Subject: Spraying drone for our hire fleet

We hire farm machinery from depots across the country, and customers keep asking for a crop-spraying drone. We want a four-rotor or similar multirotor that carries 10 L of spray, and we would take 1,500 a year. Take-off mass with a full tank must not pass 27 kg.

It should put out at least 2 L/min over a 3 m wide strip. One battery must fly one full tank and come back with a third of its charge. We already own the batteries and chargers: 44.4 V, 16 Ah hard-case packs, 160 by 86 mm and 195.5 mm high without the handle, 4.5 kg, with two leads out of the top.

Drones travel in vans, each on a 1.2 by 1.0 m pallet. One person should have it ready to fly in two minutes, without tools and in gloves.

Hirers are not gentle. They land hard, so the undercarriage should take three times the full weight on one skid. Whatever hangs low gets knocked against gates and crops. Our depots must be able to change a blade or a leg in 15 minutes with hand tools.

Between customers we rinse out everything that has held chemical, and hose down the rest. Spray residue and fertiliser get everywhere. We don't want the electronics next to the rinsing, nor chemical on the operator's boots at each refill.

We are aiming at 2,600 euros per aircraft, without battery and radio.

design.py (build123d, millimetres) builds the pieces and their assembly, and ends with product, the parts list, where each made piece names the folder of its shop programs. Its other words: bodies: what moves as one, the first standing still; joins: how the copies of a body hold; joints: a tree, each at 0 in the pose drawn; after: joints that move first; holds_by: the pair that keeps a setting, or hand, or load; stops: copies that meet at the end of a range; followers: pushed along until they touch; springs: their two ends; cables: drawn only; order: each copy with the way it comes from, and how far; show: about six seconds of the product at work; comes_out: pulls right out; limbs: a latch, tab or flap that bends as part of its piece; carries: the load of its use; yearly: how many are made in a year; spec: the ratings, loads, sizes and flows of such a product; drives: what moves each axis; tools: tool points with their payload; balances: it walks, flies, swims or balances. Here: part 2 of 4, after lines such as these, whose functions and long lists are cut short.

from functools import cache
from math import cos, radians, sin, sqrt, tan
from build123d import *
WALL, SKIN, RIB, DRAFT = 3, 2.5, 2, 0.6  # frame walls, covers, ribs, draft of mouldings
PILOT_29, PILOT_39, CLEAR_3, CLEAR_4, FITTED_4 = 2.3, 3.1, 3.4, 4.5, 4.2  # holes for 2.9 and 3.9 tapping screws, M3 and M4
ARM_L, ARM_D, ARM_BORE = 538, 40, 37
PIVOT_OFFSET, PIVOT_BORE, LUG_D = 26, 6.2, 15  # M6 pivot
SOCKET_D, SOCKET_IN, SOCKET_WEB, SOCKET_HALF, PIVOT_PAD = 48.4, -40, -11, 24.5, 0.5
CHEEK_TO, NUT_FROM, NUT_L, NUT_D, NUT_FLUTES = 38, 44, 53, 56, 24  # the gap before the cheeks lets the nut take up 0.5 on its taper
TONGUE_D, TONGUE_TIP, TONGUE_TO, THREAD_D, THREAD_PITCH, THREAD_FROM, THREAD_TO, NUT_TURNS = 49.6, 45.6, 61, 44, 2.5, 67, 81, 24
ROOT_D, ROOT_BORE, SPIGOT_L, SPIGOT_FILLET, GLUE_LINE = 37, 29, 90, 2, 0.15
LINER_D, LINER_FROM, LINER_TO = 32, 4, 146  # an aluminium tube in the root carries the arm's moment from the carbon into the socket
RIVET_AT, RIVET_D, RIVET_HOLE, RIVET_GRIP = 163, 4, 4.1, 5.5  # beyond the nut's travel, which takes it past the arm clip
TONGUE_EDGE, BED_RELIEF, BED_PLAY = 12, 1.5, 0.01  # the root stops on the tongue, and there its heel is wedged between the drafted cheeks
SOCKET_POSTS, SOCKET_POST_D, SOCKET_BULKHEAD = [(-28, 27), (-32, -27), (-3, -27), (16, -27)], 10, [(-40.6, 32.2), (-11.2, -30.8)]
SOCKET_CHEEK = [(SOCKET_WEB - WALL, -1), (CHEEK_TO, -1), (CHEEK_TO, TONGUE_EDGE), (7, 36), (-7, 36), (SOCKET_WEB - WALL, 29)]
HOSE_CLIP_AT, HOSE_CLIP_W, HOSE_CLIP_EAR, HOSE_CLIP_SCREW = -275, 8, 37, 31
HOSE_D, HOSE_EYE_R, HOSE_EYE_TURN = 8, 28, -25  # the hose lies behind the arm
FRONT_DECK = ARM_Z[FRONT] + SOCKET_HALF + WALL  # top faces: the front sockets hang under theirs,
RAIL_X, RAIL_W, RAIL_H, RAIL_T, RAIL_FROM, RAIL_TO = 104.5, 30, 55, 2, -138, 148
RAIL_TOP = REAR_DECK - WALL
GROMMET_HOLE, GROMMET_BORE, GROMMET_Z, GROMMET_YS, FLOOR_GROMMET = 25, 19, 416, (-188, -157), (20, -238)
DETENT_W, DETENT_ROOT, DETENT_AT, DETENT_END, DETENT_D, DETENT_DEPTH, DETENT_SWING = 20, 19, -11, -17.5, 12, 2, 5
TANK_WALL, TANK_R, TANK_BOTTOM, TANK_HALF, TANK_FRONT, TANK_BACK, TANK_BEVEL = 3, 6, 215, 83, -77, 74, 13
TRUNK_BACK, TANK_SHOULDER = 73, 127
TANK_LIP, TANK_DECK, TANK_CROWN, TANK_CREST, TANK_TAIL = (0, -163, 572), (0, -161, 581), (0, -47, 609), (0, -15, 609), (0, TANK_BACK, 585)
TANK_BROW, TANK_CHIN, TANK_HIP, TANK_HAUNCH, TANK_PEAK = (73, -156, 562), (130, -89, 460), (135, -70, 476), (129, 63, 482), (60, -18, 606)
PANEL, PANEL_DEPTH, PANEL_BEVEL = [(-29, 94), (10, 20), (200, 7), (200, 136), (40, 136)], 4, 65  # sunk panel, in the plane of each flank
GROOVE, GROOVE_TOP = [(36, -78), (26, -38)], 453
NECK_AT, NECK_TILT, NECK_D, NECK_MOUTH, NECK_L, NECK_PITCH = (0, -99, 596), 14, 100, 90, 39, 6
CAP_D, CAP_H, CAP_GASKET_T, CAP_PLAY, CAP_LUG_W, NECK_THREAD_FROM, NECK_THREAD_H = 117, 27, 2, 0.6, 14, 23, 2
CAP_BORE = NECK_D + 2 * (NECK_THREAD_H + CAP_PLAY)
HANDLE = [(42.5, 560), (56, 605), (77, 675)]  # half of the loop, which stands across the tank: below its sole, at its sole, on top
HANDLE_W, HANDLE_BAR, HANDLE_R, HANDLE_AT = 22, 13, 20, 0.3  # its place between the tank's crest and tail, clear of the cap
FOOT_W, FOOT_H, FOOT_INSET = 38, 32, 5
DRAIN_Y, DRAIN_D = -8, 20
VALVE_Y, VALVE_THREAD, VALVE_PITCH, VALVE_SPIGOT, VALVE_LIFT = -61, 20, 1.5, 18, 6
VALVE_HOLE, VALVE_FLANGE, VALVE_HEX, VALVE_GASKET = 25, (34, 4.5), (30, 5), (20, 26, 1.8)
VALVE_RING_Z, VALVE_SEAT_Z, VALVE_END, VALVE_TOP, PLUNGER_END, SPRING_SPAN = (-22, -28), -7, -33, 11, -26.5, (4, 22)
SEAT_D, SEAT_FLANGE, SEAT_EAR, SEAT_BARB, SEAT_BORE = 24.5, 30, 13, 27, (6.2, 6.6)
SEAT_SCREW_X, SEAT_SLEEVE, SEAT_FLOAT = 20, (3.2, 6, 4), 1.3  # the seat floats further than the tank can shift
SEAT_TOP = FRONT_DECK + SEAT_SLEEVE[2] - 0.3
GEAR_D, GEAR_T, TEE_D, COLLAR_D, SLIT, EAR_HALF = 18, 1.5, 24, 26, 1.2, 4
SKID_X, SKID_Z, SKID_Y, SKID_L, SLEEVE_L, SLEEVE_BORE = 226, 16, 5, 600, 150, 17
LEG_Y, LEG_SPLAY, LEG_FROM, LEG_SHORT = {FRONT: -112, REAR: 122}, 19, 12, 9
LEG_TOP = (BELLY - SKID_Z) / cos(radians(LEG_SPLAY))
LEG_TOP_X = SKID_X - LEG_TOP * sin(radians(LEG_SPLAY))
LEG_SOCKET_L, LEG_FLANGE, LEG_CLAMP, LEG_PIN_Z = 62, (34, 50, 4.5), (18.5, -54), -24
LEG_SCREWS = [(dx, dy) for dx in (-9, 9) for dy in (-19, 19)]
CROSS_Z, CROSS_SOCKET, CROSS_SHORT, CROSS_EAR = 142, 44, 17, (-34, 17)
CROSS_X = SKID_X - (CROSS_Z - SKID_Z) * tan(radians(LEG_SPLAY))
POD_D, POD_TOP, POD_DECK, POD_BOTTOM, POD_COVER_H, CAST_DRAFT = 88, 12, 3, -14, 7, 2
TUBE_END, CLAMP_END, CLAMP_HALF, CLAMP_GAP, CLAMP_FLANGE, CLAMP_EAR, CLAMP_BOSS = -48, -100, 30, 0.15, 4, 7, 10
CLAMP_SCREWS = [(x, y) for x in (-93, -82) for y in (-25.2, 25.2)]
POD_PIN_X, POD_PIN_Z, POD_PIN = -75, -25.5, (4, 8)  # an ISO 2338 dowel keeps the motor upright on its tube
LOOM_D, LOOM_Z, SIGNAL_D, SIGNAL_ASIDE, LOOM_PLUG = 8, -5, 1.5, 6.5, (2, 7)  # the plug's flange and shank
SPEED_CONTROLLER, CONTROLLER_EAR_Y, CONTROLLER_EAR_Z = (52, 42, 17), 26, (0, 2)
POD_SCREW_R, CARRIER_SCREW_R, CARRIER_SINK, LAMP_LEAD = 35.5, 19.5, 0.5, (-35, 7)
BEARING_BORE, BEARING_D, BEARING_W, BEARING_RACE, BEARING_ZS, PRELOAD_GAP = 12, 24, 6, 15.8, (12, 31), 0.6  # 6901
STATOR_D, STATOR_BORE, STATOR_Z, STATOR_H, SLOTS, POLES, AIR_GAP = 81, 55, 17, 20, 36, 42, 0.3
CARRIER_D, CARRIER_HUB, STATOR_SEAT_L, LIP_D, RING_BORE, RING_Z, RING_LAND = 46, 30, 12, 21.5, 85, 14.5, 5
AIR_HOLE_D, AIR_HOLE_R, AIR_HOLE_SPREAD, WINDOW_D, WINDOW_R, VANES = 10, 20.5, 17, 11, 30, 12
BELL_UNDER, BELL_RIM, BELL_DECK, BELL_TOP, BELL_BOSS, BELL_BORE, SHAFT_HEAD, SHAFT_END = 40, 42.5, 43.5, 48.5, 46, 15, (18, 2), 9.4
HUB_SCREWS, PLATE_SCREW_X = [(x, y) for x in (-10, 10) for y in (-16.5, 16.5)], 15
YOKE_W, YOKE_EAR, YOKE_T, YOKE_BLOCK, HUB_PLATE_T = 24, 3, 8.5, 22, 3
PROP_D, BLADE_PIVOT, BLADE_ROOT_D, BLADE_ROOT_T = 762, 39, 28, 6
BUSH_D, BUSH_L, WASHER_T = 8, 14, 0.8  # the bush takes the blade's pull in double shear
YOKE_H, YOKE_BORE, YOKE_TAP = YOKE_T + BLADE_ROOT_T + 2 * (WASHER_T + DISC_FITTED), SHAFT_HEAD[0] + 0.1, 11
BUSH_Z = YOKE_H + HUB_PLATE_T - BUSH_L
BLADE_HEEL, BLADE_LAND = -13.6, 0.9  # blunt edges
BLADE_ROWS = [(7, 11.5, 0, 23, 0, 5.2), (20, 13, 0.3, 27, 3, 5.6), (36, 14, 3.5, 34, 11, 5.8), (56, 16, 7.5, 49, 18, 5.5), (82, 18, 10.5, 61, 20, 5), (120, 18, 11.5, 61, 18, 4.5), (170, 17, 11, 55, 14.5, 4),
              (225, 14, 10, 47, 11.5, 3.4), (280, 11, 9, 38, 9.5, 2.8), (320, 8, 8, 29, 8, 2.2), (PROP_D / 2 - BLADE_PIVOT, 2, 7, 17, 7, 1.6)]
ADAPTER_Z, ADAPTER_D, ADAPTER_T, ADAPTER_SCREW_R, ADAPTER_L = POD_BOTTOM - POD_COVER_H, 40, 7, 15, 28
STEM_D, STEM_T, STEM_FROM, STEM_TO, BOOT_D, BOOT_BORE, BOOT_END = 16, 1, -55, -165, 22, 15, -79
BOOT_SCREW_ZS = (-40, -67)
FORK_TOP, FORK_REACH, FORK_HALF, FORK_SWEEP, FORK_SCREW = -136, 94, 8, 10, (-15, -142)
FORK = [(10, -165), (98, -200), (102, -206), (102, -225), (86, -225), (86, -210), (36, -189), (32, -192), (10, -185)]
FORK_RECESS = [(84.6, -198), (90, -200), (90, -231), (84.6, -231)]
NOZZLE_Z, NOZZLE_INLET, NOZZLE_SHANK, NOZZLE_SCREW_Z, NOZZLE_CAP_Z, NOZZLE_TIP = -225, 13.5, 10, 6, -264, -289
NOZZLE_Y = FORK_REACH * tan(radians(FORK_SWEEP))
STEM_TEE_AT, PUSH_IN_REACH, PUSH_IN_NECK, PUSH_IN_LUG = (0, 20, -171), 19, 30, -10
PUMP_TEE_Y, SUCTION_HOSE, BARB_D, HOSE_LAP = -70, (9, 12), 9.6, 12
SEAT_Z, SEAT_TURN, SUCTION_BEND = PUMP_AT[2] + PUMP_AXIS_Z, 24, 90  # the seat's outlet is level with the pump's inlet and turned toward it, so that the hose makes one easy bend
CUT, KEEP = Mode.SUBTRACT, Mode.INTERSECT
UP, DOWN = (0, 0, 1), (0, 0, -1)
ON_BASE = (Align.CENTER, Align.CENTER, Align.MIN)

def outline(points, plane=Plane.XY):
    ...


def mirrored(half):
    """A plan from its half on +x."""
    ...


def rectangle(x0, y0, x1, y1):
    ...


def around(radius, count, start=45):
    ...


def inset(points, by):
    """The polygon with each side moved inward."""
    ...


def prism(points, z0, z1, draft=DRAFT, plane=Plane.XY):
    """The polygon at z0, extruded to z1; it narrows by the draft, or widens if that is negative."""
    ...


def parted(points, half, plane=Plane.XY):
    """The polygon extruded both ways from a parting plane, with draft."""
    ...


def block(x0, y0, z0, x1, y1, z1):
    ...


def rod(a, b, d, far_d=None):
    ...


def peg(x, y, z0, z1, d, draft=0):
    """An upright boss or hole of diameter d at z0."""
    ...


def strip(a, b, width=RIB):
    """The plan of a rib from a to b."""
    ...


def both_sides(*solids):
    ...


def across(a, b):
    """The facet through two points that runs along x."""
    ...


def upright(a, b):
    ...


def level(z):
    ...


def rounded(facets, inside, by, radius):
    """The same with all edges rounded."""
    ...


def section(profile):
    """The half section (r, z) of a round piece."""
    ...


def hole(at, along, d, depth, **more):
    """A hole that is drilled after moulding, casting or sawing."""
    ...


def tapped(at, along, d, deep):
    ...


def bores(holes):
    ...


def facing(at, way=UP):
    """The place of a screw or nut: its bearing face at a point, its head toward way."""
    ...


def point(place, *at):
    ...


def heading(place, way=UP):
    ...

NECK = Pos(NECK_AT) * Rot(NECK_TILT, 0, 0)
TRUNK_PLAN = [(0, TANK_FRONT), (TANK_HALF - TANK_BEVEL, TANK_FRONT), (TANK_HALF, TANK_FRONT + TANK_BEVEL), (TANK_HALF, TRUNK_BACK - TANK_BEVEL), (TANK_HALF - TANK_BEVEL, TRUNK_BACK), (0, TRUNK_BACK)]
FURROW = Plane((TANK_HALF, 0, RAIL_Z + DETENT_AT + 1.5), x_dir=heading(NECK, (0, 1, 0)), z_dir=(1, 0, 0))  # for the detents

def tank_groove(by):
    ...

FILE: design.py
@cache
def tank_skin(by):
    """The tank's outside, or with by = the wall its inside."""
    flank, spine = [TANK_HIP, TANK_HAUNCH, TANK_PEAK], [TANK_LIP, TANK_DECK, TANK_CROWN, TANK_CREST, TANK_TAIL]
    head = [across(TANK_LIP, TANK_CHIN), *[across(a, b) for a, b in zip(spine, spine[1:])], flank, [TANK_BROW, TANK_CHIN, TANK_HIP], [TANK_BROW, (59, *TANK_DECK[1:]), (60, *TANK_CROWN[1:])],
            [TANK_HIP, TANK_HAUNCH, (TANK_SHOULDER, -70, RAIL_TOP)], upright((0, TANK_BACK), (10, TANK_BACK)), upright(TANK_HAUNCH[:2], (117, TANK_BACK)), level(RAIL_TOP), across((0, 54, RAIL_TOP), (0, TANK_BACK, RAIL_TOP + 6))]
    trunk = [*[upright(a, b) for a, b in zip(TRUNK_PLAN, TRUNK_PLAN[1:])], level(TANK_BOTTOM), level(RAIL_TOP + 50)]
    r = NECK_D / 2 - by
    spout = NECK * Solid.revolve(section([(0, -8), (r + 3, -8), (r + 3, -1 - 0.4 * by), (r, 2 - 0.4 * by), (r, NECK_L - by), (0, NECK_L - by)]), 360, Axis.Z)
    aft, up = (Vector(p) - TANK_HIP for p in flank[1:])
    panel = prism(inset(PANEL, -2 * tan(radians(PANEL_BEVEL)) - by / cos(radians(PANEL_BEVEL))), 2, -PANEL_DEPTH - by, PANEL_BEVEL, Plane(TANK_HIP, x_dir=aft, z_dir=aft.cross(up)))
    furrow = prism(inset(rectangle(-DETENT_D / 2 - 1, -DETENT_D / 2, TANK_HALF, DETENT_D / 2), -2 - 1.4 * by), 1, -DETENT_DEPTH - 0.5 - by, 45, FURROW)
    return rounded(head, (0, 0, 500), by, TANK_R - by).cut(*both_sides(panel)).fuse(rounded(trunk, (0, 0, 300), by, TANK_R - by), spout).cut(tank_groove(by), *both_sides(furrow))


TANK_HOLES = [hole((0, VALVE_Y, GROOVE_TOP), UP, VALVE_HOLE, 10), hole((0, DRAIN_Y, TANK_BOTTOM), UP, DRAIN_D, 10)]


def neck_thread():  # two turns
    r, z = NECK_D / 2, NECK_THREAD_FROM
    profile = section([(r - 0.35, z - 1.65), (r + NECK_THREAD_H, z - 0.5), (r + NECK_THREAD_H, z + 0.5), (r - 0.35, z + 1.65)])
    return NECK * Rot(0, 0, 45) * Solid.sweep(profile, Edge.make_helix(NECK_PITCH, 2 * NECK_PITCH, r, center=(0, 0, z)), is_frenet=True)


def make_tank():
    with BuildPart() as tank:
        add([tank_skin(0), neck_thread()])
        add(tank_skin(TANK_WALL), mode=CUT)
        add(both_sides(prism(inset(mirrored(TRUNK_PLAN), TANK_WALL + 0.1), RAIL_TOP + 1.3, RAIL_TOP + TANK_WALL + 0.1, -45) & block(60, -62, 0, 99, 53, 600)), mode=CUT)  # the wall rounds over the shoulders
        add([NECK * peg(0, 0, NECK_L - 2 * TANK_WALL, NECK_L, NECK_MOUTH), *bores(TANK_HOLES)], mode=CUT)
    return tank.part


HANDLE_SOLE = Plane(Vector(TANK_CREST) + (Vector(TANK_TAIL) - TANK_CREST) * HANDLE_AT, z_dir=Vector(1, 0, 0).cross(Vector(TANK_TAIL) - TANK_CREST))  # the tank's back, under the handle's middle
HANDLE_HOLES = [hole(HANDLE_SOLE.origin, HANDLE_SOLE.z_dir, 3, WALL + 1)]  # a vent, which the weld shuts


def handle_skin(by):
    """The closed loop's outside, or with by = the wall its inside."""
    middle = Plane.XZ.offset(-HANDLE_SOLE.origin.Y)
    with BuildPart() as loop:
        with BuildSketch(middle) as rim:
            Polygon(*inset(mirrored(HANDLE[::2]), by), align=None)
            fillet(rim.vertices(), HANDLE_R - by)
        extrude(amount=HANDLE_W / 2 - by, both=True)
        with BuildSketch(middle) as eye:
            Polygon(*inset(mirrored(HANDLE[1:]), HANDLE_BAR - by), align=None)
            fillet(eye.vertices(), HANDLE_R - HANDLE_BAR + by)
        extrude(amount=HANDLE_W, both=True, mode=CUT)
        fillet(loop.faces().filter_by(Axis.Y).edges(), TANK_R - by)
        split(bisect_by=HANDLE_SOLE.offset(by))
    return loop.part


def make_tank_handle():  # welded on by its whole sole, since a two-part mould can't form both its eye and the neck before it
    with BuildPart() as handle:
        add(handle_skin(0))
        add([handle_skin(WALL), *bores(HANDLE_HOLES)], mode=CUT)
    return handle.part


FOOT_PLAN = [(0, 0), (FOOT_W, 0), (FOOT_W, FOOT_W - 11), (FOOT_W - 11, FOOT_W), (0, FOOT_W)]


def make_tank_foot():
    with BuildPart() as foot:
        add(prism(FOOT_PLAN, 0, -FOOT_H, 2))
        fillet([e for e in foot.edges() if e.center().Z < -1], 3)
        add(prism(inset(FOOT_PLAN, WALL), 0, WALL - FOOT_H, 2), mode=CUT)
    return foot.part


CAP_LUGS = [Rot(0, 0, 45 + 60 * k) * Pos(0, 0, NECK_THREAD_FROM + NECK_PITCH * (1 + k / 6) - 1.35 - NECK_L - CAP_GASKET_T) for k in range(6)]


def cap_windows():  # the mould reaches the lugs through them, outside the seal
    return [lug * prism(rectangle(NECK_D / 2 + CAP_PLAY - 0.15, -CAP_LUG_W / 2 - 0.1, CAP_BORE / 2 + 0.3, CAP_LUG_W / 2 + 0.1), 0, CAP_H, -DRAFT) for lug in CAP_LUGS]


def make_tank_cap():
    """z = 0 is the face that presses the gasket. Six lugs on a helix run under the neck's thread."""
    r, neck, skirt = CAP_D / 2, CAP_BORE / 2, WALL - CAP_H
    with BuildPart() as cap:
        revolve(section([(2, 0), (neck, 0), (neck + 0.2, -20), (neck + 1.7, -20), (neck + 1.9, 0), (r - 1.9, 0), (r - 1.6, skirt), (r, skirt), (r - 0.3, WALL), (r - 2, WALL + 1.5), (r - 6, WALL + 1.5), (r - 7, WALL),
                         (14, WALL), (13, WALL + 3), (10.5, WALL + 3), (10, WALL), (2, WALL)]), Axis.Z)
        add([lug * block(NECK_D / 2 + CAP_PLAY, -CAP_LUG_W / 2, -2.8, neck + 0.8, CAP_LUG_W / 2, 0) for lug in CAP_LUGS])
        add([prism(strip(a, b, 6), WALL, WALL + 1.4, 10) for a, b in zip(around(12.5, 3, -90), around(r - 5, 3, -90))])  # spokes
        add([prism(strip(a, b, 9), skirt, 0, 1.5) for a, b in zip(around(r - 1.3, 12, 15), around(r + 1.5, 12, 15))])  # grips
        add([prism(strip((x, 1.6 - r), (x, -r - 11), WALL), skirt, WALL, 1) for x in (-7, 7)] + [prism(rectangle(-7, -r - 10.5, 7, -r - 7.5), skirt, WALL, 1)])  # thumb lug
        add(cap_windows(), mode=CUT)
        add([peg(x, y, 0, WALL, 2.5) for x, y in around(6, 4)], mode=CUT)  # air holes over the umbrella
    return cap.part


def ring(bore, outside, high):
    with BuildPart() as part:
        with BuildSketch():
            Circle(outside / 2)
            Circle(bore / 2, mode=CUT)
        extrude(amount=high)
    return part.part


def turned(profile):
    with BuildPart() as part:
        revolve(section(profile), Axis.Z)
    return part.part


CAP_GASKET = (NECK_D - 12, CAP_BORE + 0.5, CAP_GASKET_T + 0.5)


def make_cap_gasket():
    return ring(*CAP_GASKET)


def make_cap_vent():
    """The umbrella lies inside the cap: it lets air in as the pump draws, and no liquid out."""
    return turned([(0, -2.5), (9.5, -0.7), (9.5, 0), (2, 0), (2, WALL), (3, WALL), (2.5, WALL + 2.5), (0, WALL + 2.5)])


def make_drain():
    return turned([(0, -22), (16, -22), (17, -20), (17, -6), (13, -6), (13, -3), (18, -3), (18, 0), (DRAIN_D / 2, 0), (DRAIN_D / 2, 2), (8, 2), (8, -18), (0, -18)])


# The valve's z = 0 is the ceiling of the tank's groove
VALVE_FACE, VALVE_THREAD_END, VALVE_NUT_THREAD_END = -VALVE_FLANGE[1], -2, VALVE_TOP + 4
VALVE_BELOW = [(VALVE_SPIGOT / 2 - 1.5, VALVE_END), (VALVE_SPIGOT / 2, VALVE_END + 2.5), (VALVE_SPIGOT / 2, VALVE_FACE - VALVE_HEX[1])]
VALVE_ABOVE = [(VALVE_THREAD / 2 - 1, VALVE_TOP), (VALVE_THREAD / 2, VALVE_TOP - 1), (VALVE_THREAD / 2, VALVE_FACE)]
VALVE_CHAMBER, VALVE_THROAT, RING_GROOVE, SPRING_D, SPRING_WIRE = 15, 8.5, (15, 2.6), 11, 0.8
PLUNGER_GROOVE = (7.2, -1.6, 1)  # for an O-ring 7 x 2.5
PLUNGER = [(0, PLUNGER_END), (3, PLUNGER_END), (3, -3.8), (4.1, -2.7), (4.1, 1), (6.2, 1), (6.2, SPRING_SPAN[0]), (0, SPRING_SPAN[0])]


def make_valve_body():
    """Screws in from outside with plunger and spring, until its hexagon meets the nut's flange."""
    with BuildPart() as body:
        with BuildSketch(Plane.XY.offset(VALVE_FACE)):
            RegularPolygon(VALVE_HEX[0] / 2, 6, major_radius=False)
            Circle(VALVE_CHAMBER / 2 + 1, mode=CUT)
        extrude(amount=-VALVE_HEX[1])
        revolve(section([*VALVE_BELOW, *VALVE_ABOVE[::-1], (VALVE_CHAMBER / 2, VALVE_TOP), (VALVE_CHAMBER / 2, VALVE_SEAT_Z), (VALVE_THROAT / 2, VALVE_SEAT_Z), (VALVE_THROAT / 2, VALVE_END)]), Axis.Z)
        for z in VALVE_RING_Z:  # grooves for O-rings 15 x 2, which run in silicone grease
            revolve(section(rectangle(RING_GROOVE[0] / 2, z - RING_GROOVE[1] / 2, VALVE_SPIGOT, z + RING_GROOVE[1] / 2)), Axis.Z, mode=CUT)
    return body.part


def make_valve_plunger():
    floor, low, high = PLUNGER_GROOVE
    with BuildPart() as plunger:
        revolve(section(PLUNGER), Axis.Z)
        revolve(section(rectangle(floor / 2, low, floor, high)), Axis.Z, mode=CUT)
    return plunger.part


def make_valve_spring():
    return ring(SPRING_D - 2 * SPRING_WIRE, SPRING_D, SPRING_SPAN[1] - SPRING_SPAN[0])


BARB_GROOVE, DIP_HOSE_END = (8.6, 30, 34), (26, 44)


def make_valve_nut(threaded=True):
    """Goes in from outside with the dip hose on its barb, and its flange is welded to the tank: no joint of the suction line opens into the tank."""
    r, roof, shank = (VALVE_THREAD - VALVE_PITCH) / 2, SPRING_SPAN[1], VALVE_HOLE / 2 - 0.1
    recess, floor = VALVE_GASKET[1] / 2 + 0.8, VALVE_FACE + VALVE_GASKET[2] - 0.3
    with BuildPart() as nut:
        revolve(section([(0, VALVE_FACE), (VALVE_FLANGE[0] / 2, VALVE_FACE), (VALVE_FLANGE[0] / 2 - 0.1, 0), (shank, 0), (shank - 0.3, roof + WALL), (5.2, roof + WALL), (5, roof + 14), (4.2, roof + 18), (0, roof + 18)]), Axis.Z)
        revolve(section([(0, VALVE_FACE), (recess, VALVE_FACE), (recess, floor), (VALVE_THREAD / 2 + 0.3, floor), (VALVE_THREAD / 2 + 0.2, 0), (r + 0.05, 0.5),
                         (r - 0.2, roof), (3.4, roof), (3.1, roof + 18), (0, roof + 18)]), Axis.Z, mode=CUT)
        if threaded:
            add(peg(0, 0, VALVE_THREAD_END, VALVE_NUT_THREAD_END, VALVE_THREAD), mode=CUT)
            revolve(section(rectangle(BARB_GROOVE[0] / 2, BARB_GROOVE[1], BARB_D, BARB_GROOVE[2])), Axis.Z, mode=CUT)
    return nut.part


SEAT, SEAT_EARS = Pos(0, VALVE_Y, SEAT_Z) * Rot(0, 0, -SEAT_TURN), around(SEAT_SCREW_X, 2, SEAT_TURN)


def make_valve_seat():
    """The cup that takes the tank's spigot and squeezes its rings by 0.25; its pin lifts the plunger. It hangs by its flange, and -y is the outlet's axis."""
    top, under, r, pin = SEAT_TOP - SEAT_Z, FRONT_DECK - SEAT_Z, VALVE_SPIGOT / 2, GROOVE_TOP + PLUNGER_END - SEAT_Z
    with BuildPart() as seat:
        with BuildSketch(Plane.XY.offset(top)):
            Circle(SEAT_FLANGE / 2)
            with Locations(*SEAT_EARS):
                Circle(SEAT_EAR / 2)
            make_hull()
            with Locations(*SEAT_EARS):
                Circle(SEAT_SLEEVE[1] / 2 + SEAT_FLOAT, mode=CUT)
        extrude(amount=under - top - 1)
        add(parted(rectangle(-SEAT_FLANGE, under - 0.12, SEAT_FLANGE, top + 1), 30, Plane.YZ), mode=KEEP)
        add([peg(0, 0, under, -7, SEAT_D), rod((0, 0, -7), (0, 0, -7.3), SEAT_D, 1), rod((0, 0, 0), (0, 3 - SEAT_BARB, 0), BARB_D), rod((0, 3 - SEAT_BARB, 0), (0, -SEAT_BARB, 0), BARB_D + 0.8, BARB_D - 0.8)])
        revolve(section([(2.6, -4), (r - 0.4, -4), (r + 0.3, top - 5.5), (r + 2.2, top), (0, top), (0, pin), (2, pin)]), Axis.Z, mode=CUT)
        add(rod((0, -6, 0), (0, -SEAT_BARB, 0), *SEAT_BORE), mode=CUT)
    return seat.part


def make_strainer():
    return turned([(0, 0), (12, 0), (12, 10), (5, 16), (4.5, 30), (3.2, 30), (3.2, 13), (9.5, 8), (9.5, 2), (0, 2)])


# ---------------------------------------------------------------- arms
def along_arm(x0, x1, d, far_d=None):
    return rod((x0, 0, 0), (x1, 0, 0), d, far_d)


def open_bed(x0, x1, r):
    flare = r + 90 * tan(radians(DRAFT))
    return (along_arm(x0, x1, 2 * r) & block(-50, -50, -50, 100, 0, 50)) + prism([(0, -r), (90, -flare), (90, flare), (0, r)], x0, x1, 0, Plane.YZ)


def socket_channel():
    """The half-open bed into which the arm's root swings, relieved at its back and along the web."""
    r, end = ROOT_D / 2 + BED_PLAY, TONGUE_TO + 4
    past_tongue = [(CHEEK_TO, 90), (CHEEK_TO, TONGUE_EDGE), (end, 1), (end, 90)]
    back = along_arm(SOCKET_WEB, CHEEK_TO - 8, 2 * (r - BED_RELIEF)) + along_arm(CHEEK_TO - 8, CHEEK_TO, 2 * (r - BED_RELIEF), 2 * r - 5 * BED_RELIEF)
    return open_bed(SOCKET_WEB, end, r).fuse(open_bed(SOCKET_WEB, SOCKET_WEB + WALL, r + BED_RELIEF + 0.2), Pos(0, -2 * BED_RELIEF, 0) * back, prism(past_tongue, -30, 30, 0))


def make_hinge_socket():
    with BuildPart() as socket:
        add([along_arm(SOCKET_IN, CHEEK_TO, SOCKET_D - 0.8, SOCKET_D), along_arm(CHEEK_TO, TONGUE_TO, TONGUE_D, TONGUE_TIP), parted(SOCKET_CHEEK, SOCKET_HALF)])
        add([*[peg(x, y, s * SOCKET_HALF, 0, SOCKET_POST_D, -DRAFT) for x, y in SOCKET_POSTS for s in (1, -1)], peg(0, PIVOT_OFFSET, -SOCKET_HALF - PIVOT_PAD, SOCKET_HALF + PIVOT_PAD, LUG_D)])
        add([parted(strip((x, y), (x, y / 3), 3.6), SOCKET_HALF - 0.3) for x, y in SOCKET_POSTS])  # webs
        add(parted(strip(*SOCKET_BULKHEAD, WALL), SOCKET_HALF))  # closes the rear frame's wall
        add([socket_channel(), along_arm(SOCKET_IN, SOCKET_WEB - WALL, 42, 41.4), along_arm(SOCKET_WEB - WALL, SOCKET_WEB, GROMMET_HOLE)], mode=CUT)
        add([*[peg(x, y, 0, s * SOCKET_HALF, FITTED_4, -0.5) for x, y in SOCKET_POSTS for s in (1, -1)], peg(0, PIVOT_OFFSET, -30, 30, PIVOT_BORE)], mode=CUT)
    return socket.part


RIVET_HOLES = [hole((RIVET_AT, s * ARM_D / 2, 0), (0, -s, 0), RIVET_HOLE, RIVET_GRIP + 2) for s in (1, -1)]
ROOT_HOLES = [hole((0, PIVOT_OFFSET, ROOT_D / 2 + 1), DOWN, 6, ROOT_D + 5, ream=PIVOT_BORE), *RIVET_HOLES]


def make_arm_root(drilled=True):  # its thread and the nut's are cut after moulding
    """Moulded over its liner. The shoulder runs into the spigot with a fillet; the mouth is rounded for the leads."""
    r, crest, spigot, bore, end = ROOT_D / 2, THREAD_D / 2, ARM_BORE / 2 - GLUE_LINE, ROOT_BORE / 2, THREAD_TO + SPIGOT_L
    half, liner = r + 0.2, LINER_D / 2
    with BuildPart() as root:
        with BuildSketch() as wall:
            add(outline([(0, bore), (0, r), (THREAD_FROM - 0.5, r), (THREAD_FROM, crest), (THREAD_TO - 0.3, crest), (THREAD_TO, spigot), (end - 1, spigot), (end, spigot - 1),
                         (end, bore + 1), (end - 2, bore + 0.1), (LINER_TO, bore), (LINER_TO, liner), (LINER_FROM, liner), (LINER_FROM, bore)]))
            fillet([wall.vertices().sort_by_distance(corner)[0] for corner in ((THREAD_TO, spigot), (0, bore))], SPIGOT_FILLET)
        revolve(axis=Axis.X)
        add([peg(0, PIVOT_OFFSET, 0, s * half, LUG_D - 1, DRAFT) for s in (1, -1)])
        for web in ([(2.2, 3), (7.4, 3), (3.6, 22), (0.4, 22)], strip((3, 29.5), (33, 13), 3.6), strip((4, 23), (18, 7), 3.6)):  # webs of the lug
            add(parted(web, r - 0.5) - along_arm(0, CHEEK_TO, ROOT_D - 2))
        add([peg(0, PIVOT_OFFSET, 0, s * half, 5, -DRAFT) for s in (1, -1)], mode=CUT)
        if drilled:
            add(bores(ROOT_HOLES), mode=CUT)
    return root.part


def make_root_liner():
    with BuildPart() as liner:
        revolve(outline(rectangle(LINER_FROM, ROOT_BORE / 2, LINER_TO, LINER_D / 2)), Axis.X)
    return liner.part


NUT_THREAD = (THREAD_FROM - NUT_FROM, THREAD_TO - CHEEK_TO + 1)


def tongue_radius(x):
    return (TONGUE_D + (TONGUE_TIP - TONGUE_D) * (x - CHEEK_TO) / (TONGUE_TO - CHEEK_TO)) / 2


def make_sleeve_nut(threaded=True):
    """Runs on the root's thread; its tapered skirt wedges the socket's tongue against the root and locks the arm."""
    r, skirt, core, collar = NUT_D / 2, tongue_radius(NUT_FROM + 0.6), (THREAD_D - THREAD_PITCH) / 2, ARM_D / 2 + 0.2
    with BuildPart() as nut:
        revolve(section([(skirt + 0.6, 0), (r, 0), (r - 0.05, 4), (r - 2.2, NUT_L - 12), (r - 3.5, NUT_L - 1), (r - 4.5, NUT_L), (collar, NUT_L), (collar, NUT_L - 4), (core - 0.24, NUT_L - 5),
                         (core, NUT_THREAD[0]), (tongue_radius(THREAD_FROM), NUT_THREAD[0]), (skirt, 0.6)]), Axis.Z)
        with PolarLocations(0, NUT_FLUTES):
            add(rod((r + 0.9, 0, 5), (r - 1.7, 0, NUT_L), 3.6), mode=CUT)
        if threaded:
            add(peg(0, 0, *NUT_THREAD, THREAD_D), mode=CUT)
    return nut.part


def make_arm_tube():
    with BuildPart() as arm:
        revolve(outline(rectangle(THREAD_TO + SPIGOT_FILLET, ARM_BORE / 2, ARM_L + TUBE_END - LOOM_PLUG[0], ARM_D / 2)), Axis.X)
        add(bores([*RIVET_HOLES, hole((ARM_L + POD_PIN_X, 0, -ARM_D / 2), UP, POD_PIN[0] + 0.05, 3)]), mode=CUT)
    return arm.part


def make_loom_plug():
    """Shuts the tube's end, which is z = 0, and grips the leads, so that no pull reaches the speed controller."""
    flange, shank = LOOM_PLUG
    with BuildPart() as plug:
        revolve(section([(0, flange), (ARM_D / 2 - 0.6, flange), (ARM_D / 2 - 0.5, 0), (ARM_BORE / 2 + 0.4, 0), (ARM_BORE / 2 + 0.2, 1 - shank), (ARM_BORE / 2 - 0.6, -shank), (0, -shank)]), Axis.Z)
        add([peg(0, LOOM_Z, -shank, flange, LOOM_D - 0.5), peg(SIGNAL_ASIDE, LOOM_Z, -shank, flange, SIGNAL_D - 0.1)], mode=CUT)
    return plug.part


HOSE_CLIP_HOLES = [hole((-WALL, -HOSE_CLIP_SCREW, 0), (1, 0, 0), PILOT_29, 12), hole((-WALL, -HOSE_CLIP_SCREW, 0), (1, 0, 0), CLEAR_3, WALL - SLIT / 2)]


def make_hose_clip(drilled=True):
    with BuildPart() as clip:
        with BuildSketch():
            Circle(ARM_D / 2 + SKIN)
            add(outline(rectangle(-WALL, -HOSE_CLIP_EAR, 6.5, -ARM_D / 2)))
            with PolarLocations(HOSE_EYE_R, 1, HOSE_EYE_TURN):
                Circle(HOSE_D / 2 + 2.2)
                Rectangle(HOSE_D, 6, align=(Align.MAX, Align.CENTER))
                Circle(HOSE_D / 2 + 0.2, mode=CUT)
                Rectangle(HOSE_D, HOSE_D - 1.5, align=(Align.MIN, Align.CENTER), mode=CUT)
            Circle(ARM_D / 2, mode=CUT)
            add(outline(rectangle(-SLIT / 2, -HOSE_CLIP_EAR, SLIT / 2, 0)), mode=CUT)
        extrude(amount=HOSE_CLIP_W / 2, both=True)
        if drilled:
            add(bores(HOSE_CLIP_HOLES), mode=CUT)
    return clip.part


# ---------------------------------------------------------------- motor pods
POD_BASE_HOLES = [*[hole((x, y, -CLAMP_GAP), DOWN, 2.5, CLAMP_BOSS + 3, tap=3, tap_depth=CLAMP_BOSS + 1) for x, y in CLAMP_SCREWS],
                  *[hole((x, y, POD_BOTTOM), UP, 2.5, POD_TOP - POD_BOTTOM + 1, tap=3, tap_depth=8) for x, y in around(POD_SCREW_R, 4)],
                  *[hole((x, y, POD_TOP - POD_DECK), UP, CLEAR_3, POD_DECK + 2, countersink=6.8 + 2 * CARRIER_SINK) for x, y in around(CARRIER_SCREW_R, 4)],
                  *[tapped((0, s * CONTROLLER_EAR_Y, CONTROLLER_EAR_Z[1]), UP, 3, 6.8) for s in (1, -1)], hole((POD_PIN_X, 0, POD_PIN_Z), UP, 3.8, POD_PIN[1], ream=POD_PIN[0] - 0.02)]
CLAMP_PLAN = [(CLAMP_END, -CLAMP_HALF), (-76, -CLAMP_HALF), (-68, -26), (TUBE_END + 2, -26), (TUBE_END + 2, 26), (-68, 26), (-76, CLAMP_HALF), (CLAMP_END, CLAMP_HALF)]


def lead_slot():
    return prism(rectangle(TUBE_END - 1, -8, -32, 8), -10.5, POD_TOP + 1, -CAST_DRAFT)


def half_shell(d, x0, x1, side, lean):
    """Half a cylinder along the arm, above or below the clamp's gap; its ends lean in for draft."""
    plan = rectangle(x0, -40, x1, 40)
    return along_arm(x0 - 2, x1 + 2, d) & prism(plan, side * CLAMP_GAP, side * 30, lean)


def make_pod_base(drilled=True):
    neck = [(-60, -26), (-44, -29), (-28, -33), (-28, 33), (-44, 29), (-60, 26)]
    with BuildPart() as base:
        add([peg(0, 0, -CLAMP_GAP, POD_TOP, POD_D, CAST_DRAFT), peg(0, 0, -CLAMP_GAP, POD_BOTTOM, POD_D, CAST_DRAFT)])
        add([half_shell(ARM_D + 2 * WALL, CLAMP_END, TUBE_END + 4, -1, CAST_DRAFT), prism(CLAMP_PLAN, -CLAMP_GAP, -CLAMP_FLANGE, 1), prism(neck, -CLAMP_GAP, -CLAMP_FLANGE, CAST_DRAFT),
             prism(rectangle(TUBE_END + 1, -17, -36, 17), -CLAMP_GAP, POD_BOTTOM, CAST_DRAFT), *[peg(x, y, -CLAMP_GAP, -CLAMP_BOSS, 8.4, CAST_DRAFT) for x, y in CLAMP_SCREWS], peg(POD_PIN_X, 0, -ARM_D / 2, POD_PIN_Z, 10, CAST_DRAFT)])
        add([peg(0, 0, POD_BOTTOM, POD_TOP - POD_DECK, POD_D - 5, CAST_DRAFT + 0.3), half_shell(ARM_D, CLAMP_END - 4, TUBE_END + 0.7, -1, CAST_DRAFT)], mode=CUT)
        add([*[peg(x, y, POD_BOTTOM, POD_TOP - 1, 6, -CAST_DRAFT) for x, y in around(POD_SCREW_R, 4)], *[peg(0, s * CONTROLLER_EAR_Y, CONTROLLER_EAR_Z[1], POD_TOP - 1, 6.5, -CAST_DRAFT) for s in (1, -1)]])
        add([prism(strip(a, b, 3), POD_BOTTOM, POD_TOP - 1, -CAST_DRAFT) for a, b in zip(around(POD_SCREW_R, 4), around(POD_D / 2 - 2, 4))])
        add([lead_slot(), peg(0, 0, POD_TOP, POD_TOP - POD_DECK, LIP_D, 3)], mode=CUT)
        if drilled:
            add(bores(POD_BASE_HOLES), mode=CUT)
    return base.part


def make_pod_clamp():
    with BuildPart() as clamp:
        add([half_shell(ARM_D + 2 * SKIN, CLAMP_END, TUBE_END + 3, 1, CAST_DRAFT), prism(CLAMP_PLAN, CLAMP_GAP, CLAMP_FLANGE, CAST_DRAFT), prism([*CLAMP_PLAN[:2], *CLAMP_PLAN[-2:]], CLAMP_GAP, CLAMP_EAR, CAST_DRAFT)])
        add([half_shell(ARM_D, CLAMP_END - 4, TUBE_END + 0.7, 1, CAST_DRAFT), *[peg(x, y, CLAMP_GAP, CLAMP_EAR, CLEAR_3, -1.5) for x, y in CLAMP_SCREWS], peg(POD_PIN_X, 0, 18, 24, 3.5, -3)], mode=CUT)
        with BuildSketch(Plane.XY.offset(12)):  # windows
            with Locations((-86, 0), (-64, 0)):
                SlotOverall(20, 10, rotation=90)
        extrude(amount=12, taper=-3, mode=CUT)
    return clamp.part


def make_pod_cover():
    """z = 0 is its underside."""
    r, h = POD_D / 2 - 0.5, POD_COVER_H
    with BuildPart() as cover:
        revolve(section([(0, 0), (r - 3.5, 0), (r - 0.15, 3), (r, h), (r - 2.2, h), (r - 2.6, 4), (r - 4.4, 2.2), (0, 2.2)]), Axis.Z)
        add([*[peg(x, y, 2, h, 10.4, 1) for x, y in around(POD_SCREW_R, 4)], *[peg(x, y, 2, h + 1.2, 6.4, 1) for x, y in around(ADAPTER_SCREW_R, 4)]])
        add([*[peg(x, y, h - 2, 0, 6.2, -1) for x, y in around(POD_SCREW_R, 4)], *[peg(x, y, h - 2, h, CLEAR_3) for x, y in around(POD_SCREW_R, 4)],
             *[peg(x, y, 0, h - 0.3, PILOT_29) for x, y in around(ADAPTER_SCREW_R, 4)], peg(*LAMP_LEAD, 0, WALL, 2.5)], mode=CUT)
    return cover.part


# Inside the motor
STATOR_TOP = STATOR_Z + STATOR_H
STATOR_SEAT, BEARING_SEAT = STATOR_BORE / 2 - 0.02, BEARING_D / 2 - 0.005  # 24 M7 for two 6901, which go in with retaining compound
CARRIER_FOOT = [(CARRIER_D / 2, POD_TOP), (CARRIER_D / 2, STATOR_Z - 1)]
CARRIER_OUTSIDE = [(STATOR_BORE / 2 + 1, STATOR_Z - 1), (STATOR_BORE / 2 + 1, STATOR_Z), (STATOR_SEAT, STATOR_Z), (STATOR_SEAT, STATOR_Z + STATOR_SEAT_L - 0.5), (STATOR_SEAT - 0.5, STATOR_Z + STATOR_SEAT_L),
                   (CARRIER_HUB / 2, STATOR_Z + STATOR_SEAT_L), (CARRIER_HUB / 2, STATOR_TOP + 1), (CARRIER_HUB / 2 - 0.5, STATOR_TOP + 1.5)]
CARRIER_INSIDE = [(LIP_D / 2, STATOR_TOP + 1.5), (LIP_D / 2, STATOR_TOP), (BEARING_SEAT, STATOR_TOP), (BEARING_SEAT, POD_TOP + 0.5), (BEARING_SEAT + 0.5, POD_TOP)]
CARRIER_HOLES = [*[tapped((x, y, POD_TOP), UP, 3, 9) for x, y in around(CARRIER_SCREW_R, 4)],
                 *[hole((x, y, STATOR_Z + STATOR_SEAT_L), DOWN, AIR_HOLE_D, STATOR_H) for s in (1, -1) for x, y in around(AIR_HOLE_R, 4, s * AIR_HOLE_SPREAD)]]
BELL_SKIRT, RING_SEAT = BELL_RIM - RING_LAND, RING_BORE / 2 + 0.02
BELL_INSIDE = [(RING_BORE / 2 - 2.5, BELL_SKIRT), (RING_BORE / 2 - 2.5, BELL_UNDER)]
BELL_OUTSIDE = [(RING_BORE / 2 - 0.3, BELL_SKIRT), (RING_SEAT, BELL_SKIRT + 0.4), (RING_SEAT, BELL_RIM), (POD_D / 2 - 0.3, BELL_RIM), (POD_D / 2, BELL_RIM + 0.3)]
BELL_HOLES = [*[tapped((x, y, BELL_TOP), DOWN, 3, 9.5) for x, y in HUB_SCREWS], *[hole((x, y, BELL_DECK), DOWN, WINDOW_D, 5) for x, y in around(WINDOW_R, VANES, 180 / VANES)]]
SHAFT_SHOULDER, JOURNAL = STATOR_TOP + PRELOAD_GAP, BEARING_BORE / 2 - 0.005  # 12 g5: the two 6901 slide on, and a wave spring preloads them

SHAFT_SEATS = [(JOURNAL, SHAFT_END + 0.4), (JOURNAL, SHAFT_SHOULDER), (BELL_BORE / 2 - 0.2, SHAFT_SHOULDER), (BELL_BORE / 2 + 0.02, SHAFT_SHOULDER + 1), (BELL_BORE / 2 + 0.02, BELL_TOP)]
SHAFT = [(0, SHAFT_END), (BEARING_BORE / 2 - 0.4, SHAFT_END), *SHAFT_SEATS, (SHAFT_HEAD[0] / 2, BELL_TOP), (SHAFT_HEAD[0] / 2, BELL_TOP + SHAFT_HEAD[1]), (0, BELL_TOP + SHAFT_HEAD[1])]
CIRCLIP_GROOVE = (11.5, 1.1)  # DIN 471 for a 12 mm shaft
SPACER = (LIP_D, BEARING_D - 0.1, BEARING_ZS[1] - BEARING_ZS[0] - BEARING_W)
INNER_SPACER = (BEARING_BORE + 0.2, BEARING_RACE - 0.3, SPACER[2] - 0.1)  # backs the upper ring up; it is shorter, so that the spring's load passes through the balls
FLUX_RING = (RING_BORE, POD_D, BELL_RIM - RING_Z)


def make_stator_carrier():
    with BuildPart() as carrier:
        revolve(section([*CARRIER_FOOT, *CARRIER_OUTSIDE, *CARRIER_INSIDE]), Axis.Z)
        add(bores(CARRIER_HOLES), mode=CUT)
    return carrier.part


def make_bearing_spacer():
    return ring(*SPACER)


def make_inner_spacer():
    return ring(*INNER_SPACER)


def make_bell():
    with BuildPart() as bell:
        revolve(section([(BELL_BORE / 2, BELL_UNDER), *BELL_INSIDE[::-1], *BELL_OUTSIDE, (POD_D / 2, BELL_DECK), (BELL_BOSS / 2, BELL_DECK), (BELL_BOSS / 2, BELL_TOP), (BELL_BORE / 2, BELL_TOP)]), Axis.Z)
        add(bores(BELL_HOLES), mode=CUT)
    return bell.part


FAN_RIM = BELL_TOP - 2.3


def make_motor_fan():
    """Roofs the bell's windows against spray; the air leaves by the slot under its rim."""
    bore, r, roof = BELL_BOSS / 2 + 0.1, POD_D / 2, BELL_TOP - 1.5
    with BuildPart() as fan:
        revolve(section([(bore, BELL_TOP), (r - 7, BELL_TOP), (r - 0.1, FAN_RIM + 1.2), (r, FAN_RIM), (r - 7, roof), (bore + 1.4, roof), (bore + 1.3, BELL_DECK), (bore + 0.1, BELL_DECK)]), Axis.Z)
        with PolarLocations(0, VANES):
            add(prism(strip((bore + 0.8, 0), (r - 1.5, 0), 1.1), BELL_DECK, roof + 0.2, -1))
    return fan.part


def make_flux_ring():
    return ring(*FLUX_RING)


def make_motor_shaft():
    with BuildPart() as shaft:
        revolve(section(SHAFT), Axis.Z)
        revolve(section(rectangle(CIRCLIP_GROOVE[0] / 2, POD_TOP - CIRCLIP_GROOVE[1], BEARING_BORE, POD_TOP)), Axis.Z, mode=CUT)
    return shaft.part


def make_stator_core():
    with BuildPart() as core:
        with BuildSketch():
            Circle(STATOR_D / 2)
            with PolarLocations(35.5, SLOTS):
                Rectangle(12, 2.6, mode=CUT)
            Circle(STATOR_BORE / 2, mode=CUT)
        extrude(amount=STATOR_H)
    return core.part


def make_stator_winding():
    """The conductors in the slots, and the coil ends as two rings."""
    with BuildPart() as winding:
        with PolarLocations(34, SLOTS):
            Box(8.6, 2.5, STATOR_H, align=ON_BASE)
        for z0, z1 in ((-2.3, 0), (STATOR_H, STATOR_H + 2.3)):
            revolve(section(rectangle(29, z0, 39, z1)), Axis.Z)
    return winding.part


def make_magnet_set():
    with BuildPart() as magnets:
        with BuildSketch():
            Circle(RING_BORE / 2 - 0.03)
            Circle(STATOR_D / 2 + AIR_GAP, mode=CUT)
            with PolarLocations(STATOR_D / 2, POLES):
                Rectangle(2.8, 1, mode=CUT)
        extrude(amount=STATOR_H)
    return magnets.part


def make_circlip():
    inner = CIRCLIP_GROOVE[0] / 2
    with BuildPart() as clip:
        with BuildSketch():
            with Locations((0, 0.36)):
                Circle(inner + 1.44)
            with Locations((-3.35, -0.6 * inner), (3.35, -0.6 * inner)):
                Rectangle(3.4, inner + 3.3, align=(Align.CENTER, Align.MAX))
            Circle(inner + 3.3, mode=KEEP)
            Circle(inner, mode=CUT)
            Rectangle(3.3, 2 * inner, align=(Align.CENTER, Align.MAX), mode=CUT)
            with Locations((-3.35, -6.5), (3.35, -6.5)):
                Circle(0.85, mode=CUT)
        extrude(amount=1)
    return clip.part


def case(size, radius=3):
    """A bought module in its case, standing on z = 0."""
    with BuildPart() as module:
        with BuildSketch():
            RectangleRounded(*size[:2], radius)
        extrude(amount=size[2])
        chamfer(module.edges().group_by(Axis.Z)[-1], 0.8)
    return module.part


def make_speed_controller():
    """Two screws through its ears press it to the deck, on heat paste."""
    ears = [(0, s * CONTROLLER_EAR_Y) for s in (1, -1)]
    with BuildPart() as controller:
        add(Pos(0, 0, POD_TOP - POD_DECK) * Rot(180, 0, 0) * case(SPEED_CONTROLLER))
        with BuildSketch(Plane.XY.offset(CONTROLLER_EAR_Z[0])):
            SlotCenterToCenter(2 * CONTROLLER_EAR_Y, 10, rotation=90)
            with Locations(*ears):
                Circle(CLEAR_3 / 2, mode=CUT)
        extrude(amount=CONTROLLER_EAR_Z[1] - CONTROLLER_EAR_Z[0])
    return controller.part


def make_pod_lamp():
    with BuildPart() as lamp:
        with Locations((-54, 0, -26)):
            Box(18, 22, 8, align=ON_BASE)
        fillet(lamp.edges(), 2)
        add(along_arm(CLAMP_END, 0, ARM_D + 2 * WALL), mode=CUT)
    return lamp.part


# ---------------------------------------------------------------- propellers
def yoke_plan(ears):
    with BuildSketch() as plan:
        SlotCenterToCenter(2 * BLADE_PIVOT, YOKE_W)
        if ears:
            RectangleRounded(2 * HUB_SCREWS[-1][0] + 9, 2 * HUB_SCREWS[-1][1] + 9, 4.4)
            fillet([v for v in plan.vertices() if abs(abs(v.Y) - YOKE_W / 2) < 0.01 and abs(v.X) < YOKE_BLOCK], 4.5)
    return plan.sketch


def make_hub_yoke():
    with BuildPart() as yoke:
        extrude(yoke_plan(True), YOKE_EAR)
        extrude(yoke_plan(False), YOKE_T)
        Box(2 * YOKE_BLOCK, YOKE_W, YOKE_H, align=ON_BASE)
        add([peg(0, 0, 0, YOKE_H, YOKE_BORE), *[peg(x, y, 0, YOKE_EAR, CLEAR_3) for x, y in HUB_SCREWS], *both_sides(peg(BLADE_PIVOT, 0, 0, YOKE_T, 5), peg(BLADE_PIVOT, 0, BUSH_Z, YOKE_T, BUSH_D))], mode=CUT)
        add(both_sides(peg(PLATE_SCREW_X, 0, 0, YOKE_H, 3.3), peg(PLATE_SCREW_X, 0, YOKE_H - YOKE_TAP, YOKE_H, 4)), mode=CUT)
    return yoke.part


HUB_PLATE_HOLES = [hole((s * BLADE_PIVOT, 0, HUB_PLATE_T), DOWN, BUSH_D - 0.2, 2 * HUB_PLATE_T, ream=BUSH_D) for s in (1, -1)]


def make_hub_plate(drilled=True):
    with BuildPart() as plate:
        extrude(yoke_plan(False), HUB_PLATE_T)
        add(both_sides(peg(PLATE_SCREW_X, 0, 0, HUB_PLATE_T, CLEAR_4)), mode=CUT)
        if drilled:
            add(bores(HUB_PLATE_HOLES), mode=CUT)
    return plate.part


def blade_edges(row, hand):
    """Leading and trailing edge of a section; hand 1 turns anticlockwise seen from above."""
    x, y, z, chord, angle, _ = row
    return Vector(x, hand * y, z), Vector(x, hand * (y - chord * cos(radians(angle))), z - chord * sin(radians(angle)))


def aerofoil(row, hand):
    lead, trail = blade_edges(row, hand)
    fullness = [(0, 0), (0.06, 0.52), (0.18, 0.88), (0.36, 1), (0.6, 0.82), (0.82, 0.44), (1, 0)]
    back = 0.5 + min(row[4], 6) / 20  # share of the thickness above the chord
    upper, lower = ([lead + (trail - lead) * u + Vector(0, 0, s * (BLADE_LAND / 2 + share * t * (row[5] - BLADE_LAND))) for u, t in fullness] for s, share in ((1, back), (-1, 1 - back)))
    along = [u for u, _ in fullness]
    return Wire([Edge.make_spline(upper, parameters=along), Edge.make_line(upper[-1], lower[-1]), Edge.make_spline(lower, parameters=along), Edge.make_line(lower[0], upper[0])])


def blade(hand):
    with BuildPart() as part:
        loft([Face(aerofoil(row, hand)) for row in BLADE_ROWS])
        add([peg(0, 0, 0, s * BLADE_ROOT_T / 2, BLADE_ROOT_D, 2) for s in (1, -1)])
        Cylinder(BUSH_D / 2 + 0.1, BLADE_ROOT_T, mode=CUT)
        split(bisect_by=Plane.YZ.offset(BLADE_HEEL))  # flat for the gate
    return part.part


def make_blade_ccw():
    return blade(1)


def make_blade_cw():
    return blade(-1)


# ---------------------------------------------------------------- nozzles
def cross_hole(z, across_d):
    return hole((across_d / 2, 0, z), (-1, 0, 0), CLEAR_3, across_d + 2)


ADAPTER_HOLES, STEM_HOLES = [cross_hole(BOOT_SCREW_ZS[0], STEM_D)], [cross_hole(BOOT_SCREW_ZS[1], STEM_D)]


def make_nozzle_adapter(drilled=True):
    r, rim, under, end = STEM_D / 2, ADAPTER_D / 2, ADAPTER_Z - ADAPTER_T, ADAPTER_Z - ADAPTER_L
    with BuildPart() as adapter:
        revolve(section([(r - 2.6, under + WALL), (rim - 2.4, under + WALL), (rim - 2.2, ADAPTER_Z), (rim, ADAPTER_Z), (rim - 0.2, under), (r + 0.1, under), (r - 0.15, end + 1), (r - 1, end), (r - 2.9, end)]), Axis.Z)
        add([peg(x, y, under + 1, ADAPTER_Z, 7.4, 1) for x, y in around(ADAPTER_SCREW_R, 4)])
        add([peg(x, y, ADAPTER_Z, under, CLEAR_3) for x, y in around(ADAPTER_SCREW_R, 4)], mode=CUT)
        if drilled:
            add(bores(ADAPTER_HOLES), mode=CUT)
    return adapter.part


def make_nozzle_boot():
    """The silicone root that lets the stem give way."""
    with BuildPart() as boot:
        revolve(section([(BOOT_BORE / 2, ADAPTER_Z - ADAPTER_T), (BOOT_D / 2, ADAPTER_Z - ADAPTER_T), (BOOT_D / 2, BOOT_END + 6), (STEM_D / 2 + 1.5, BOOT_END), (BOOT_BORE / 2, BOOT_END)]), Axis.Z)
        add(bores([cross_hole(z, BOOT_D) for z in BOOT_SCREW_ZS]), mode=CUT)
    return boot.part


def tube(d, wall, z0, z1, holes=()):
    with BuildPart() as part:
        revolve(section(rectangle(d / 2 - wall, z0, d / 2, z1)), Axis.Z)
        if holes:
            add(bores(holes), mode=CUT)
    return part.part


def make_nozzle_stem():
    return tube(STEM_D, STEM_T, STEM_TO, STEM_FROM, STEM_HOLES)


def swept(points, y0, y1, draft=DRAFT):
    """A profile (x, z) extruded along y and slanted with the fork's outer branch."""
    far = inset(points, abs(y1 - y0) * tan(radians(draft)))
    return Solid.make_loft([Wire.make_polygon([(x, y + x * tan(radians(FORK_SWEEP)), z) for x, z in p]) for p, y in ((points, y0), (far, y1))], ruled=True)


def fork_hollow():
    """The branches are channels, open below; each end has a socket for a nozzle's shank."""
    roof = prism(mirrored([(9.5, STEM_TO - 3.2), (110, STEM_TO - 41.4), (110, -260)]), -40, 40, 0, Plane.XZ)
    channel = [(x, y + x * tan(radians(FORK_SWEEP))) for x, y in rectangle(2.9, 3.4 - FORK_HALF, FORK_REACH - 10, FORK_HALF - 3.4)]
    return both_sides(roof & prism(channel, STEM_TO - 1, -260, -DRAFT), peg(FORK_REACH, NOZZLE_Y, -260, NOZZLE_Z + 12, NOZZLE_SHANK + 0.2), peg(FORK_REACH, NOZZLE_Y, NOZZLE_Z + 12, NOZZLE_Z + 34, NOZZLE_SHANK + 0.2, 1) & roof)


def nozzle_screw(hand):
    """Square to the branch's front, about the nozzle's shoulder."""
    return Rot(0, 0, hand * FORK_SWEEP) * facing((0, -FORK_HALF * cos(radians(FORK_SWEEP)), NOZZLE_SCREW_Z), (0, -1, 0))


NOZZLE_SCREWS = [Pos(hand * FORK_REACH, NOZZLE_Y, NOZZLE_Z) * nozzle_screw(hand) for hand in (1, -1)]
FORK_HOLES = [hole(screw.position, heading(screw, DOWN), CLEAR_3, 4.5) for screw in NOZZLE_SCREWS]


def make_nozzle_fork(drilled=True):
    (x, z), lug, flank = FORK_SCREW, STEM_TEE_AT[2] + PUSH_IN_LUG, FORK_HALF - 1.8
    with BuildPart() as fork:
        add([swept(mirrored(FORK), 0, s * flank) for s in (1, -1)])
        add([swept(inset(mirrored(FORK), flank * tan(radians(DRAFT))), s * flank, s * FORK_HALF, 45) for s in (1, -1)])  # chamfered faces
        add([swept(FORK_RECESS, s * (FORK_HALF + 0.5), s * (FORK_HALF - 2.4), 5) for s in (1, -1)], mode=CUT)
        split(bisect_by=Plane.YZ)
        mirror(about=Plane.YZ)
        add([peg(0, 0, FORK_TOP, STEM_TO - 3, STEM_D + 5), parted(rectangle(x - 4, z - 5, -8, FORK_TOP - 1), EAR_HALF, Plane.XZ), rod((0, 0, lug), (0, FORK_HALF + 1, lug), 7.4)])
        add([*fork_hollow(), peg(0, 0, FORK_TOP, STEM_TO, STEM_D), block(x - 5, -SLIT / 2, z - 9, 0, SLIT / 2, FORK_TOP), rod((x, -5, z), (x, 5, z), CLEAR_3),
             rod((0, 0.6, lug), (0, FORK_HALF + 1, lug), PILOT_29)], mode=CUT)
        if drilled:
            add(bores(FORK_HOLES), mode=CUT)
    return fork.part


def make_nozzle_body(hand):
    """Anti-drip body: a tapped shank for the fork on top, the hose inlet behind it, the diaphragm check valve toward hand * x."""
    cap, r = NOZZLE_CAP_Z - NOZZLE_Z, NOZZLE_SHANK / 2
    with BuildPart() as body:
        revolve(section([(0, 11), (r - 0.5, 11), (r, 10), (r, 0), (7.5, 0), (7.5, cap + 6), (9, cap + 5), (9, cap), (7, cap), (7, cap - 10), (0, cap - 10)]), Axis.Z)
        add([peg(0, NOZZLE_INLET, -16, -1, HOSE_D + 5), rod((0, 0, -11), (0, NOZZLE_INLET, -11), 8)])
        add([rod((hand * a, 0, -19), (hand * b, 0, -19), d, far) for a, b, d, far in ((0, 14, 17, None), (12, 27, 26, None), (27, 32, 26, 17))])
        add([rod((hand * 13, y, z - 19), (hand * 26, y, z - 19), 3) for y, z in around(12.6, 8, 22.5)])
        add([peg(0, 0, cap - 10, -8, 5), peg(0, NOZZLE_INLET, -14, 0, HOSE_D), rod((0, 0, -11), (0, NOZZLE_INLET, -11), 4), nozzle_screw(hand) * peg(0, 0, 0, -14, 3)], mode=CUT)
    return body.part


def make_nozzle_cap():
    tip = NOZZLE_TIP - NOZZLE_CAP_Z
    with BuildPart() as cap:
        revolve(section([(7, 0), (11.5, 0), (12.5, -2), (12.5, -11), (10, -14), (9.5, tip + 3), (5, tip), (0.6, tip), (2.5, -10), (7, -10)]), Axis.Z)
        add([block(-1.5, s * 9, tip + 3, 1.5, s * 15, -6) for s in (1, -1)])  # wings
    return cap.part


def make_push_in_tee(inlet=HOSE_D):
    """Two ports for 8 mm tube along x, the inlet along +z, a lug for a screw below."""
    lug, neck = FORK_HALF + 1 - STEM_TEE_AT[1], PUSH_IN_NECK
    with BuildPart() as tee:
        add([along_arm(-PUSH_IN_REACH, PUSH_IN_REACH, 14), peg(0, 0, 0, neck - 12, 12), peg(0, 0, neck - 12, neck, inlet + 5), rod((0, lug, PUSH_IN_LUG), (0, 1, PUSH_IN_LUG), 8)])
        add([along_arm(-PUSH_IN_REACH, PUSH_IN_REACH, HOSE_D), peg(0, 0, 0, neck, 6), peg(0, 0, neck - 10, neck, inlet), rod((0, lug, PUSH_IN_LUG), (0, 1, PUSH_IN_LUG), CLEAR_3)], mode=CUT)
        add([peg(0, 0, neck - 4, neck, HOSE_D + 2), *both_sides(along_arm(PUSH_IN_REACH - 4, PUSH_IN_REACH, HOSE_D + 2))], mode=CUT)
    return tee.part


def make_tee_collar():
    r = HOSE_D / 2
    return turned([(r, -4), (r + 1, -4), (r + 1, 0), (r + 3, 0), (r + 3, 3), (r, 3)])


# ---------------------------------------------------------------- landing gear
LEG_HOLES = [hole((-GEAR_D / 2, 0, LEG_TOP + LEG_PIN_Z), (1, 0, 0), CLEAR_3, 4)]
SKID_HOLES = [cross_hole(y - SKID_Y, GEAR_D) for y in LEG_Y.values()]
CROSS_HALF, SKID_HALF = CROSS_X - CROSS_SHORT, SKID_L / 2 - 4


def make_leg():
    return tube(GEAR_D, GEAR_T, LEG_FROM, LEG_TOP - LEG_SHORT, LEG_HOLES)


def make_skid():
    return tube(GEAR_D, GEAR_T, -SKID_HALF, SKID_HALF, SKID_HOLES)


def make_crossbar():
    return tube(GEAR_D, GEAR_T, -CROSS_HALF, CROSS_HALF)


def make_skid_sleeve():
    return ring(SLEEVE_BORE, 2 * SKID_Z, SLEEVE_L)


FLANGE = Rot(0, LEG_SPLAY, 0) * Pos(RAIL_X - LEG_TOP_X, 0, 0)  # the rail's underside, seen from the top of a leg
LEG_PIN_BOSS = COLLAR_D / 2 + 1.3
LEG_SOCKET_HOLES = [hole((0, 0, -LEG_SOCKET_L), UP, GEAR_D, LEG_SOCKET_L - LEG_SHORT), tapped((-LEG_PIN_BOSS - 1, 0, LEG_PIN_Z), (1, 0, 0), 3, 9),
                    hole((LEG_CLAMP[0], -6, LEG_CLAMP[1]), (0, 1, 0), CLEAR_4, 13), *[hole(point(FLANGE, x, y, 0), heading(FLANGE, DOWN), CLEAR_4, 6) for x, y in LEG_SCREWS]]


def make_leg_socket(drilled=True):
    width, length, thick = LEG_FLANGE
    x, z = LEG_CLAMP
    with BuildPart() as socket:
        add(prism(rectangle(2 - width / 2, -length / 2, 1 + width / 2, length / 2), 10, -20) & FLANGE * block(-40, -40, -thick, 40, 40, 0))
        add([peg(0, 0, -LEG_SOCKET_L, 10, COLLAR_D - 0.8, -DRAFT), prism(rectangle(8, -EAR_HALF, x + 5, EAR_HALF), z, 10, -DRAFT), prism(rectangle(8, -EAR_HALF, x + 5, EAR_HALF), z, 1 - LEG_SOCKET_L),
             prism(rectangle(-LEG_PIN_BOSS, -3.5, -8, 3.5), LEG_PIN_Z, 10, -DRAFT), prism(rectangle(-LEG_PIN_BOSS, -3.5, -8, 3.5), LEG_PIN_Z, LEG_PIN_Z - 5)])
        add(prism([(-24, 0), (-11, -36), (11, -36), (24, 0)], -3, 3, 0, Plane.YZ) & prism(rectangle(-1.6, -30, 1.6, 30), 0, -40))  # gussets
        add(FLANGE * block(-60, -60, 0, 60, 60, 40), mode=CUT)
        add([peg(0, 0, -LEG_SOCKET_L, -LEG_SHORT, GEAR_D - 0.3, DRAFT), peg(0, 0, -LEG_SHORT, 10, GEAR_D - 3, -1), peg(0, 0, 2.5 - LEG_SHORT, 10, GEAR_D + 1, -1), prism(rectangle(0, -1.2, x + 8, 1.2), -LEG_SOCKET_L, -15),
             prism(rectangle(11, -1.7, x + 2.5, 1.7), -13, 10, -DRAFT), prism(rectangle(-13.2, -1.5, -10.6, 1.5), -14, 10, -DRAFT)], mode=CUT)
        if drilled:
            add(bores(LEG_SOCKET_HOLES), mode=CUT)
    return socket.part


TEE_BOSS = TEE_D / 2 + 0.5
